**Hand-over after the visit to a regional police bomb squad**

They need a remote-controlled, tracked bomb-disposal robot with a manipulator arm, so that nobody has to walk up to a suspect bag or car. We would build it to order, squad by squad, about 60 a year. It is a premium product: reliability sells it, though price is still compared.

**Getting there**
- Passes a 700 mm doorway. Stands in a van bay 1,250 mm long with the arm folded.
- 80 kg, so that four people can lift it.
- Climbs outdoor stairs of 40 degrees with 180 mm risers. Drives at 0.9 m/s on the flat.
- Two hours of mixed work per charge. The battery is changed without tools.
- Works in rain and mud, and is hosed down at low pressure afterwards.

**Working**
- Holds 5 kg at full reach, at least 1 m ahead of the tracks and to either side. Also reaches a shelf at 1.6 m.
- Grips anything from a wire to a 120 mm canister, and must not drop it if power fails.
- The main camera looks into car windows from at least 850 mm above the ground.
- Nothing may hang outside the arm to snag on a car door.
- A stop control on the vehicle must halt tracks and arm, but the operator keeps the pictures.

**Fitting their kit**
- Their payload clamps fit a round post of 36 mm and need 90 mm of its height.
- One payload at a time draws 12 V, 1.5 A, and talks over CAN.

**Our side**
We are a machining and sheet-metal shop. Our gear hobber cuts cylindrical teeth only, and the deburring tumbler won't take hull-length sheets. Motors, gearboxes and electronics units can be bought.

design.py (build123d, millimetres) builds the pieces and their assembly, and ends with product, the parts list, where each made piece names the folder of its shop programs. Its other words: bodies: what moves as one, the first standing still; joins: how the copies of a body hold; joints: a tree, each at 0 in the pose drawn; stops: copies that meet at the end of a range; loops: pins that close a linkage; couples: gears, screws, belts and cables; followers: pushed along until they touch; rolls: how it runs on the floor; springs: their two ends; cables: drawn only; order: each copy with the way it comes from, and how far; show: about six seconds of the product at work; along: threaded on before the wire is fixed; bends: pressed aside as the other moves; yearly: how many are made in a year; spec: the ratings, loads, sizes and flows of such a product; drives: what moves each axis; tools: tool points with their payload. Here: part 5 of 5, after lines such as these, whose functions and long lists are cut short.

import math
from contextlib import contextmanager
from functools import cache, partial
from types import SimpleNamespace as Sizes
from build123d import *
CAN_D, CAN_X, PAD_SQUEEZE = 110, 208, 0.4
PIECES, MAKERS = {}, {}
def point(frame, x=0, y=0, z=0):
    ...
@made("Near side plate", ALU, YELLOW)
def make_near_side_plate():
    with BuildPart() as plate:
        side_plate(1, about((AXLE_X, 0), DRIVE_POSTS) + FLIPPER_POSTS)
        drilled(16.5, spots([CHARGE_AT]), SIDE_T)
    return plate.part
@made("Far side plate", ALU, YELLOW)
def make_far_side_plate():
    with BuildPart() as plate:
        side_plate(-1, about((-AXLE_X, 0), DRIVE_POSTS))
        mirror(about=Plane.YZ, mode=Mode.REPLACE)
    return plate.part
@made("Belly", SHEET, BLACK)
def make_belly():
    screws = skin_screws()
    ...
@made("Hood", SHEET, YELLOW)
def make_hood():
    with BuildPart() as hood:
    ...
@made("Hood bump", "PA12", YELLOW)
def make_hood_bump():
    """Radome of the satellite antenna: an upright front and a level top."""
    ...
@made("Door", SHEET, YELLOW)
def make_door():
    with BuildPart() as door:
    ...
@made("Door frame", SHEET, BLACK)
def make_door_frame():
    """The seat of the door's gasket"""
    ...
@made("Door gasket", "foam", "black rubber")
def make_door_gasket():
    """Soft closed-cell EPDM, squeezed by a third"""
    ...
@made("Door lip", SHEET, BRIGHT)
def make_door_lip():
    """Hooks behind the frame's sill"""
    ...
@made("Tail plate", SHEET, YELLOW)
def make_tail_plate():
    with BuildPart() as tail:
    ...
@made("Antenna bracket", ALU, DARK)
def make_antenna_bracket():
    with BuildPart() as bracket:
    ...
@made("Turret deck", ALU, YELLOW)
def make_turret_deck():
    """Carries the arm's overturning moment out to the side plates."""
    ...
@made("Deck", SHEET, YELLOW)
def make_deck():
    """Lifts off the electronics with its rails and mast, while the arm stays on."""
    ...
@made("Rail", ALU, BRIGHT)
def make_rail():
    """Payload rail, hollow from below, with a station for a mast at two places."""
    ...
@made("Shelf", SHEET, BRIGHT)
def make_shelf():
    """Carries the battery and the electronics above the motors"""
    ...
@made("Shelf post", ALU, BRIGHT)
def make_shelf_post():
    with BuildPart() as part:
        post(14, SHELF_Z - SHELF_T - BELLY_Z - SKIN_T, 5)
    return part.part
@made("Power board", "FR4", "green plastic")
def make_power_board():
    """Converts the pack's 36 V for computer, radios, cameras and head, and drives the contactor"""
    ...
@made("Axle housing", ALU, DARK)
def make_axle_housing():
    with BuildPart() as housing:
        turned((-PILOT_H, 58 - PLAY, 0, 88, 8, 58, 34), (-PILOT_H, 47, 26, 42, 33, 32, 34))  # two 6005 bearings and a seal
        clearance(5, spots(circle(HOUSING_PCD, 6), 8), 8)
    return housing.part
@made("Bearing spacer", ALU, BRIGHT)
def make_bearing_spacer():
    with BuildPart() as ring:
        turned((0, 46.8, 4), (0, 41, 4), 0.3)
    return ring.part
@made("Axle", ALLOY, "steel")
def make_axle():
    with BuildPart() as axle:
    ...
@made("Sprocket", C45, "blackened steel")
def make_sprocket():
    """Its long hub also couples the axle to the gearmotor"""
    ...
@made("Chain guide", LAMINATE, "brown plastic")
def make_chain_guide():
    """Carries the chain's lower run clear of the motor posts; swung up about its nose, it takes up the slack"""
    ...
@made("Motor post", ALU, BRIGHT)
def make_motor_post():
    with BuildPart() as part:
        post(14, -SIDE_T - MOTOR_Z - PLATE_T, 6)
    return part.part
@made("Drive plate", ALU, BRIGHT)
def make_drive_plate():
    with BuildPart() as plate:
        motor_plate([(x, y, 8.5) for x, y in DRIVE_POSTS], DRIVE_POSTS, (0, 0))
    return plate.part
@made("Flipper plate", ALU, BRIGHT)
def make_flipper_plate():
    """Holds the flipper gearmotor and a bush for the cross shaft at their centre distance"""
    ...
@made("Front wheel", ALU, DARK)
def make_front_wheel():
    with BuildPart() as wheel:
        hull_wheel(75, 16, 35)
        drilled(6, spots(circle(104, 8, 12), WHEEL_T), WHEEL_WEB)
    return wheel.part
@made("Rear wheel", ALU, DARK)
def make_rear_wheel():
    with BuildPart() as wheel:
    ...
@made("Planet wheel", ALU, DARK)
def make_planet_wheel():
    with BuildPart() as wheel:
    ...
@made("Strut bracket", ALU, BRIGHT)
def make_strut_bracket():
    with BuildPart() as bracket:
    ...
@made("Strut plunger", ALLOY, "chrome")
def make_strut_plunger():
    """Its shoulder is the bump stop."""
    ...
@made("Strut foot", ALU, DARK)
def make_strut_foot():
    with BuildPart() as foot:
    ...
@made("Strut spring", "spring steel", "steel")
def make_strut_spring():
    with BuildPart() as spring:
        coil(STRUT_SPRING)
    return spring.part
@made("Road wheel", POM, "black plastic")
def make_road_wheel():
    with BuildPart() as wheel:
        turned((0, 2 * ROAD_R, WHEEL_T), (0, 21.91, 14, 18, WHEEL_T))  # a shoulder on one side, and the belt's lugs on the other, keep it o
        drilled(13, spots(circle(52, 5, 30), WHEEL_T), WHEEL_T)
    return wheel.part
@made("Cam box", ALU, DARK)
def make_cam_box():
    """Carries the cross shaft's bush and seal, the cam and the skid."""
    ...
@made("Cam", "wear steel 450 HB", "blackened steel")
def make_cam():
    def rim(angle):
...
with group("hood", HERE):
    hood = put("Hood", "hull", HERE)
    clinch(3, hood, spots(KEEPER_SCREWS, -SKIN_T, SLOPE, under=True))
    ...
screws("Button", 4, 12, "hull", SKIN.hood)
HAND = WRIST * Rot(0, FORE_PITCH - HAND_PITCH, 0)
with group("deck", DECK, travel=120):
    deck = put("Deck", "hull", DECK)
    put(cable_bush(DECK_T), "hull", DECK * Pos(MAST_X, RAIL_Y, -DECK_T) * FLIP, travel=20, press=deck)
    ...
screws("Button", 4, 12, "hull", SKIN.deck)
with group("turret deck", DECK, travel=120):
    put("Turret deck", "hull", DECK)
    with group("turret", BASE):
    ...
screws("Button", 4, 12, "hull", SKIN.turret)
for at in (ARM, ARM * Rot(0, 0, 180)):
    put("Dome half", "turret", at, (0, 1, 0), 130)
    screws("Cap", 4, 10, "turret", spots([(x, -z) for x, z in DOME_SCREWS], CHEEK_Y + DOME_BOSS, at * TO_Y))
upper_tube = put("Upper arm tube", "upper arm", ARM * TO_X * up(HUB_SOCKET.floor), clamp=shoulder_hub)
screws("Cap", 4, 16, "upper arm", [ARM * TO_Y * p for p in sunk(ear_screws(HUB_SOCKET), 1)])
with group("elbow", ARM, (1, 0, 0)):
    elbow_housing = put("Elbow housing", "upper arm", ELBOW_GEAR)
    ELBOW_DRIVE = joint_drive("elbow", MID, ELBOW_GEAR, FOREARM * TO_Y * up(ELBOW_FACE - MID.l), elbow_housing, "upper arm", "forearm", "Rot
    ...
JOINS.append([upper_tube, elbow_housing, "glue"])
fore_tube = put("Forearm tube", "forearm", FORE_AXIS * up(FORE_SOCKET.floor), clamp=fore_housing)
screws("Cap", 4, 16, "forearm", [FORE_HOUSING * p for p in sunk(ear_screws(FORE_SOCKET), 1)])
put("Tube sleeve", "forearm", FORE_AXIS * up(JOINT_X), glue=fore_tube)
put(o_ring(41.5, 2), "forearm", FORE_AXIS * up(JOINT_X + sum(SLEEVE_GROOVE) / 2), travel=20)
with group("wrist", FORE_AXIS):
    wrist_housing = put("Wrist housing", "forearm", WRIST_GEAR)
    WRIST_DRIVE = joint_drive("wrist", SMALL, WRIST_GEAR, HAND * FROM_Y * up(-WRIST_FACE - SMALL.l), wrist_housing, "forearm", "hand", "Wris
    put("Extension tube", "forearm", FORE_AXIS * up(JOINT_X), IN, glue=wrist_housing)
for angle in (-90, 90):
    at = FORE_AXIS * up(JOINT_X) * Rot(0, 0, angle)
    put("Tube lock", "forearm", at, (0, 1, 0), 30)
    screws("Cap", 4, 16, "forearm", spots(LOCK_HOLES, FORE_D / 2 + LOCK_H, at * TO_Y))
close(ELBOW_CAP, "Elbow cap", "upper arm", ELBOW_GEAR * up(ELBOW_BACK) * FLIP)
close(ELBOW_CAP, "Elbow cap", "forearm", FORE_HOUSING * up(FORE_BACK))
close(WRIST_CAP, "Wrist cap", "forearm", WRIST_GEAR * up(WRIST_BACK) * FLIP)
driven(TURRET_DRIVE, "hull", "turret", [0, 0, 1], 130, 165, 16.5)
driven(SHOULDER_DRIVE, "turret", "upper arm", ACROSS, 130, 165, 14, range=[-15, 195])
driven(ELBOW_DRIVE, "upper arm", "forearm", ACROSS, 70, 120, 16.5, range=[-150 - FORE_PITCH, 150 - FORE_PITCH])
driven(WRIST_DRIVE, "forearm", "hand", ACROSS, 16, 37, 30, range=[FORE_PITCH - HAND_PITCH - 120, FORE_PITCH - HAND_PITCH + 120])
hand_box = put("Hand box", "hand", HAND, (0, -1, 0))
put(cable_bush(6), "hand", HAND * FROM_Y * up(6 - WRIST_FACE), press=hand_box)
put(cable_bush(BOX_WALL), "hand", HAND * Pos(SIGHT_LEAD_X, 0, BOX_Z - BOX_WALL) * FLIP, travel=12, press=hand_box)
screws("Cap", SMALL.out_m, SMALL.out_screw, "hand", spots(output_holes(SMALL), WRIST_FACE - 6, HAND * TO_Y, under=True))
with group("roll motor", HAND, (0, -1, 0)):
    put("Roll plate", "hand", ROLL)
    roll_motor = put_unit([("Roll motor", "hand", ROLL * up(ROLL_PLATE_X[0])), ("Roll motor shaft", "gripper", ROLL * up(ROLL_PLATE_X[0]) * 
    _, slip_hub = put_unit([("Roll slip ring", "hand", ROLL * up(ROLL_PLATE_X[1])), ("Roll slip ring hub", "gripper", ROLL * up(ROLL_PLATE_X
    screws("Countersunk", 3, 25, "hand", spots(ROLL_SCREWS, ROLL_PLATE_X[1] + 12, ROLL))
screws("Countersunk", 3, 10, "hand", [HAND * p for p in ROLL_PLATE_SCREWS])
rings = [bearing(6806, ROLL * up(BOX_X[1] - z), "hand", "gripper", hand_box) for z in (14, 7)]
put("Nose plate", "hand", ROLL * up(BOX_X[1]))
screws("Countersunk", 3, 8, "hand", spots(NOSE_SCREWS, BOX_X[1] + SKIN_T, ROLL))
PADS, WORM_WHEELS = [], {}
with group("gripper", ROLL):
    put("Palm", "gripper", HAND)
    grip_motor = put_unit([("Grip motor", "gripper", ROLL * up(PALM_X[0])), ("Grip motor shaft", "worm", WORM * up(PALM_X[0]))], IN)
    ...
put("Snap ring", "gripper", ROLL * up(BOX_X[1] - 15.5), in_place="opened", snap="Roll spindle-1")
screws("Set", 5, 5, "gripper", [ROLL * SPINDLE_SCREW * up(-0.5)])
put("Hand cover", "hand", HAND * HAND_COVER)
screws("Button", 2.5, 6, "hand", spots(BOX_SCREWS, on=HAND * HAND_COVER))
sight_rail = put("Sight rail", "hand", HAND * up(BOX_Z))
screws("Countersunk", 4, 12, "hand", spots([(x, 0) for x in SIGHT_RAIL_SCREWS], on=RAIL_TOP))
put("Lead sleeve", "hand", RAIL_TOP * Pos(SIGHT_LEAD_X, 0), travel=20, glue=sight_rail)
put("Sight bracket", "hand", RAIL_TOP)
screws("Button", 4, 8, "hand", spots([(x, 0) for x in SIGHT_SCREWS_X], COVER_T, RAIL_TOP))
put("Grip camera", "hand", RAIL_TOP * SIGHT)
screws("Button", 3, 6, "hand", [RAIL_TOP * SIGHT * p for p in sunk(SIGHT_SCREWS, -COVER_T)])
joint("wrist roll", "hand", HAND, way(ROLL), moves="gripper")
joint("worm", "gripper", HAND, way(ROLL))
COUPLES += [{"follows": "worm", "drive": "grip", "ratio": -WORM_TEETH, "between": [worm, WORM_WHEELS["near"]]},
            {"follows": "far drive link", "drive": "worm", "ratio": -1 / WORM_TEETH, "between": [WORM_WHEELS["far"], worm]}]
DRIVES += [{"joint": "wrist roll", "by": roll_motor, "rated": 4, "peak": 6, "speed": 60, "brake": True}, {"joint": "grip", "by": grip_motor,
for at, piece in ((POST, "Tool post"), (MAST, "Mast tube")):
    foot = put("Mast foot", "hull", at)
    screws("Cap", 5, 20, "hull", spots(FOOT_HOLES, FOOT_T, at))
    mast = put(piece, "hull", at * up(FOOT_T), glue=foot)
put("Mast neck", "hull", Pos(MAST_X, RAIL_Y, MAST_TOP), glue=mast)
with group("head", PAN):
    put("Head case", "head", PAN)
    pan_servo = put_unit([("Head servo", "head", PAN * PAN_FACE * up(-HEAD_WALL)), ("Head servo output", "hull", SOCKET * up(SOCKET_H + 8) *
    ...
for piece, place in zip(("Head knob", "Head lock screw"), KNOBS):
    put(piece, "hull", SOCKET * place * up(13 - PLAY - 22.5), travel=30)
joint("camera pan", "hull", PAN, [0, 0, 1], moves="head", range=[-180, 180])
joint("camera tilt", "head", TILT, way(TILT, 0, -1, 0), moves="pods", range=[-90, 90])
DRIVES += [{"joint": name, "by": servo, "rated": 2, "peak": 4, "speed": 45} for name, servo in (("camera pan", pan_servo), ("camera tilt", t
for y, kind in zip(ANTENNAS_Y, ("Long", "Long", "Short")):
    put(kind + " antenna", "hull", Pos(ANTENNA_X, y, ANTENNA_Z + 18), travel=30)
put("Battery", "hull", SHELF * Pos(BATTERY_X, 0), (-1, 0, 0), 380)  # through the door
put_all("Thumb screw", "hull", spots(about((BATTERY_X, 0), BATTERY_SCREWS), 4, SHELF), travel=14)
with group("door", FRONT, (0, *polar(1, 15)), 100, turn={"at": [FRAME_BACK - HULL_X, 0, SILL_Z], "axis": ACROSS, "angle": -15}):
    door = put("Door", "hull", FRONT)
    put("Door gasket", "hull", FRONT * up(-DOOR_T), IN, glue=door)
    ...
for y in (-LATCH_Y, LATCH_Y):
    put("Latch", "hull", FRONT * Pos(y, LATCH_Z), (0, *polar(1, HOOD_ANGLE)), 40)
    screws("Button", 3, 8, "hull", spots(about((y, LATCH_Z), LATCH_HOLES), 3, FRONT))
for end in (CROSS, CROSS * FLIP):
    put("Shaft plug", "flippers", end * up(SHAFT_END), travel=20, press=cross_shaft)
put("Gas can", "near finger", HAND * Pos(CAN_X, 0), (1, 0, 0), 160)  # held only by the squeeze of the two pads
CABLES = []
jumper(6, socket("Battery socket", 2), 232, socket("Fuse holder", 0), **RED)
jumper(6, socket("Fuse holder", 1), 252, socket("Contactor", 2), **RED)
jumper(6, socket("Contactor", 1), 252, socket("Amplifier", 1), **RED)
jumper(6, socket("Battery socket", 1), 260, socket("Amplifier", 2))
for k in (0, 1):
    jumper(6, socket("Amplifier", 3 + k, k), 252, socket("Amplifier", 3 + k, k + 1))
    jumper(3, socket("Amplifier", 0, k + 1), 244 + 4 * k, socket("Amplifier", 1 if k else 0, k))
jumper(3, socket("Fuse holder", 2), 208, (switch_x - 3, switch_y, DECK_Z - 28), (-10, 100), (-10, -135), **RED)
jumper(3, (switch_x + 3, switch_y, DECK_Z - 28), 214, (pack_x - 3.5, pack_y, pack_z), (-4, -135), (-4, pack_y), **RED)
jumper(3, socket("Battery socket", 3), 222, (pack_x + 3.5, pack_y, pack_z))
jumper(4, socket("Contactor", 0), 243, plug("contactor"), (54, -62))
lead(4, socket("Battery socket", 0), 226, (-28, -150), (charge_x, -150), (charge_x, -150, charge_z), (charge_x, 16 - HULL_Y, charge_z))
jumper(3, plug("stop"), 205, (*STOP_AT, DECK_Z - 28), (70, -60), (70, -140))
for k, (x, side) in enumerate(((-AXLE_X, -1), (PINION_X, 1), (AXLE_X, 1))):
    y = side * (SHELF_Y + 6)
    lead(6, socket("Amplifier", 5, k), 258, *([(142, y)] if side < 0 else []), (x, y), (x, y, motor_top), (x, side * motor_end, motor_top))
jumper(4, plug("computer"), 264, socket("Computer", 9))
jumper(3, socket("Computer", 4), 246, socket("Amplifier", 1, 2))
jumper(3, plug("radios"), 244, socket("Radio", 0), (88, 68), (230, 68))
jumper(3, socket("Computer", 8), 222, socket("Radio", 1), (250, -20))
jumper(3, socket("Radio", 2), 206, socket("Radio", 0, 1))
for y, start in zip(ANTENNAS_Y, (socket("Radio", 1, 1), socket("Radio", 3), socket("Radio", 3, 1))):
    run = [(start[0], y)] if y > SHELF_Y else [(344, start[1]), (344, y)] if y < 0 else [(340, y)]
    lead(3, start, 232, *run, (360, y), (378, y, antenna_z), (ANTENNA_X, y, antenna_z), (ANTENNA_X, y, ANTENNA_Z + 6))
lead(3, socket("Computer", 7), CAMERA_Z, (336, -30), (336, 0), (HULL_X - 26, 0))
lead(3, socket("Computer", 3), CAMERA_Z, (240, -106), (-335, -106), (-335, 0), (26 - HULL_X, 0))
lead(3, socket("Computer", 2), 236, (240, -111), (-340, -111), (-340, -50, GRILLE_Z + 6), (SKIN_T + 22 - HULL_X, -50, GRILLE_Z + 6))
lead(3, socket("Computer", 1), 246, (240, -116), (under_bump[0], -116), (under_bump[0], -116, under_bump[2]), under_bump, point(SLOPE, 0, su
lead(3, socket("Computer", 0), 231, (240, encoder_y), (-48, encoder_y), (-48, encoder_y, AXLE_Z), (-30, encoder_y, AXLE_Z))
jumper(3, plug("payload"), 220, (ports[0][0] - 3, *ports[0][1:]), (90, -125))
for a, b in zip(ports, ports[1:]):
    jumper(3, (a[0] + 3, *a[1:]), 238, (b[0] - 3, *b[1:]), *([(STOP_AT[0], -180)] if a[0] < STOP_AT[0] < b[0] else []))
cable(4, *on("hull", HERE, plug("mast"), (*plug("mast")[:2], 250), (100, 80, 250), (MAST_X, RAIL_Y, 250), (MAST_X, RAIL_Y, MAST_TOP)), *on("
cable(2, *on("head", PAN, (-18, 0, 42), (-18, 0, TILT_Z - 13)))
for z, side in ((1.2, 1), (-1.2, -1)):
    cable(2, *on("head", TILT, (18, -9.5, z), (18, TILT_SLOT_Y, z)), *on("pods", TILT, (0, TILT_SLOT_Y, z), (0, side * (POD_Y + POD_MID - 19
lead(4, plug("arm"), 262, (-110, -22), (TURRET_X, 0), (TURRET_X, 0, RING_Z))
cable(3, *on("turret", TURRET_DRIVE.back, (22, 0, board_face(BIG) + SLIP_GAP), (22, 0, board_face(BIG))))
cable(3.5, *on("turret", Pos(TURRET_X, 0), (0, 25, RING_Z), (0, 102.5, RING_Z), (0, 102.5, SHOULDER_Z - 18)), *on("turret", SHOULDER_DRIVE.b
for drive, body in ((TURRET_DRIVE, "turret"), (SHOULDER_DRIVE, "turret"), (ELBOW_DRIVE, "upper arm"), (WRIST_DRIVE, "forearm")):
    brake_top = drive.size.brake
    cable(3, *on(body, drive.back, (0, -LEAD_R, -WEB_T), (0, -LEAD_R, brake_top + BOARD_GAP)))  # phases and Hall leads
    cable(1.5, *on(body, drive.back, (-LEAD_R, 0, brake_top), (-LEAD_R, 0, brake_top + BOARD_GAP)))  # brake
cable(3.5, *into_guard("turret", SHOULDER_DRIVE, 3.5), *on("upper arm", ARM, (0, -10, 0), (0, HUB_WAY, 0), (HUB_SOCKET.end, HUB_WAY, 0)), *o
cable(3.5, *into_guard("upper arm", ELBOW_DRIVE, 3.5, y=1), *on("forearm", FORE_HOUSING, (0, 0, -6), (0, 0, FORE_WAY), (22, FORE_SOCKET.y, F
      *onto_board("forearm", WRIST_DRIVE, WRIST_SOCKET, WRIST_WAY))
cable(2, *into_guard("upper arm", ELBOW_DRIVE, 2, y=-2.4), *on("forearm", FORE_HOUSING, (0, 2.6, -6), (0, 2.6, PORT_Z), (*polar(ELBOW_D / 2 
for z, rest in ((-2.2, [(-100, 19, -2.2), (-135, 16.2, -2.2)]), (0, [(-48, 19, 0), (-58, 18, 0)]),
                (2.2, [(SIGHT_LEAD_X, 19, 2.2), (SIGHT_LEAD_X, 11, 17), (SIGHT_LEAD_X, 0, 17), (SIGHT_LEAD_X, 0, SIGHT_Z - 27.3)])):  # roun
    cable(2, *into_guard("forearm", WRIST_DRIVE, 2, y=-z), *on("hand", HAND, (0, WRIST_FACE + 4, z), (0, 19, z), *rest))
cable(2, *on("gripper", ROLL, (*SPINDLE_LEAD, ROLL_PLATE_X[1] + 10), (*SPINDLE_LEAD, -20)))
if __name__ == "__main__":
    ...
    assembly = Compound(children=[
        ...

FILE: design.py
        *[at * make_gas_can() for at in PLACES["Gas can"]],  # Gas can
    ])

product = {
    "name": "Tracked bomb-disposal robot with planetary flippers and manipulator arm",
    "yearly": 60,
    "pieces": {name: PIECES[name] for name in PLACES},
    "bodies": BODIES,
    "joins": JOINS,
    "joints": JOINTS,
    "stops": STOPS,
    "loops": LOOPS,
    "couples": COUPLES,
    "followers": FOLLOWERS,
    "springs": SPRINGS,
    "bends": BENDS,
    "drives": DRIVES,
    "tools": [{"on": PADS[0], "at": point(HAND, CAN_X), "payload_kg": 5}],
    # Rails
    #   36 V pack, 60 A: battery, battery socket, fuse holder; charged from the charge socket at 10 A through the pack's own fuse.
    #   36 V drives, 50 A fuse: through the contactor to the three amplifiers, and through a 6.3 A fuse on the power board to the arm's bus.
    #   36 V control, 7.5 A fuse: through the main switch and a 5 A fuse to the power board's converters; without it the contactor is open.
    #   36 V camera, 0.5 A fuse on the power board: from the control rail to the grip camera, which so stays on when the contactor opens.
    #   12 V logic, 5 A: first converter of the power board; computer, hull cameras, radios, contactor coil.
    #   12 V head, 5 A: second converter; head servos, zoom camera, lamp, payload sockets.
    #   3.3 V, 1 A: a converter on each joint board; its controller, CAN node, angle sensor and the motor's Hall sensors.
    # Drivers and inputs
    #   Track and flipper motors with their brakes and encoders: one amplifier and one hybrid cable each; CAN from the computer.
    #   Turret, shoulder, elbow and wrist: phases, Hall leads and brake lead to the joint's own board, which reads the output's angle ring;
    #     the arm's bus (36 V, CAN, video, 36 V camera) passes the turret's slip ring and runs on from board to board;
    #     video and 36 V camera cross the boards as plain copper.
    #   Roll motor, grip motor (through the roll slip ring) and grip camera: leads from the wrist's board. Tool socket: lead from the elbow's board.
    #   Head servos, zoom camera and lamp: the mast cable, looped on through the servos and the tilt shaft.
    #   Flipper encoder, hull cameras, speaker, satellite antenna, radios: a lead each to the computer. Whip antennas: coax to the radios.
    #   Stop button: in series with the contactor's coil on the power board; it cuts the drives' rail, and all brakes close.
    "cables": CABLES,
    "order": ORDER,
    "rolls": {"along": [1, 0, 0], "wheels": [[DRIVEN[side], WHEELS[DRIVEN[side]]] for side in SIDES]},
    "show": [{"move": {"roll": -400, "camera pan": -120, "camera tilt": -15}, "seconds": 1.2},
             {"move": {"shoulder": 55, "elbow": -50, "wrist": 14, "flippers": 6}, "seconds": 1.3},
             {"move": {"turret": 60, "wrist roll": 90, "camera pan": -60, "flippers": 0}, "seconds": 1.3},
             {"move": {"shoulder": -5, "elbow": -38.5, "wrist": 62.5, "wrist roll": 0, "camera tilt": -35}, "seconds": 1.4},
             {"move": {"grip": 10}, "seconds": 0.8}],
    "spec": {"grams": 80000, "volts": 36},
}
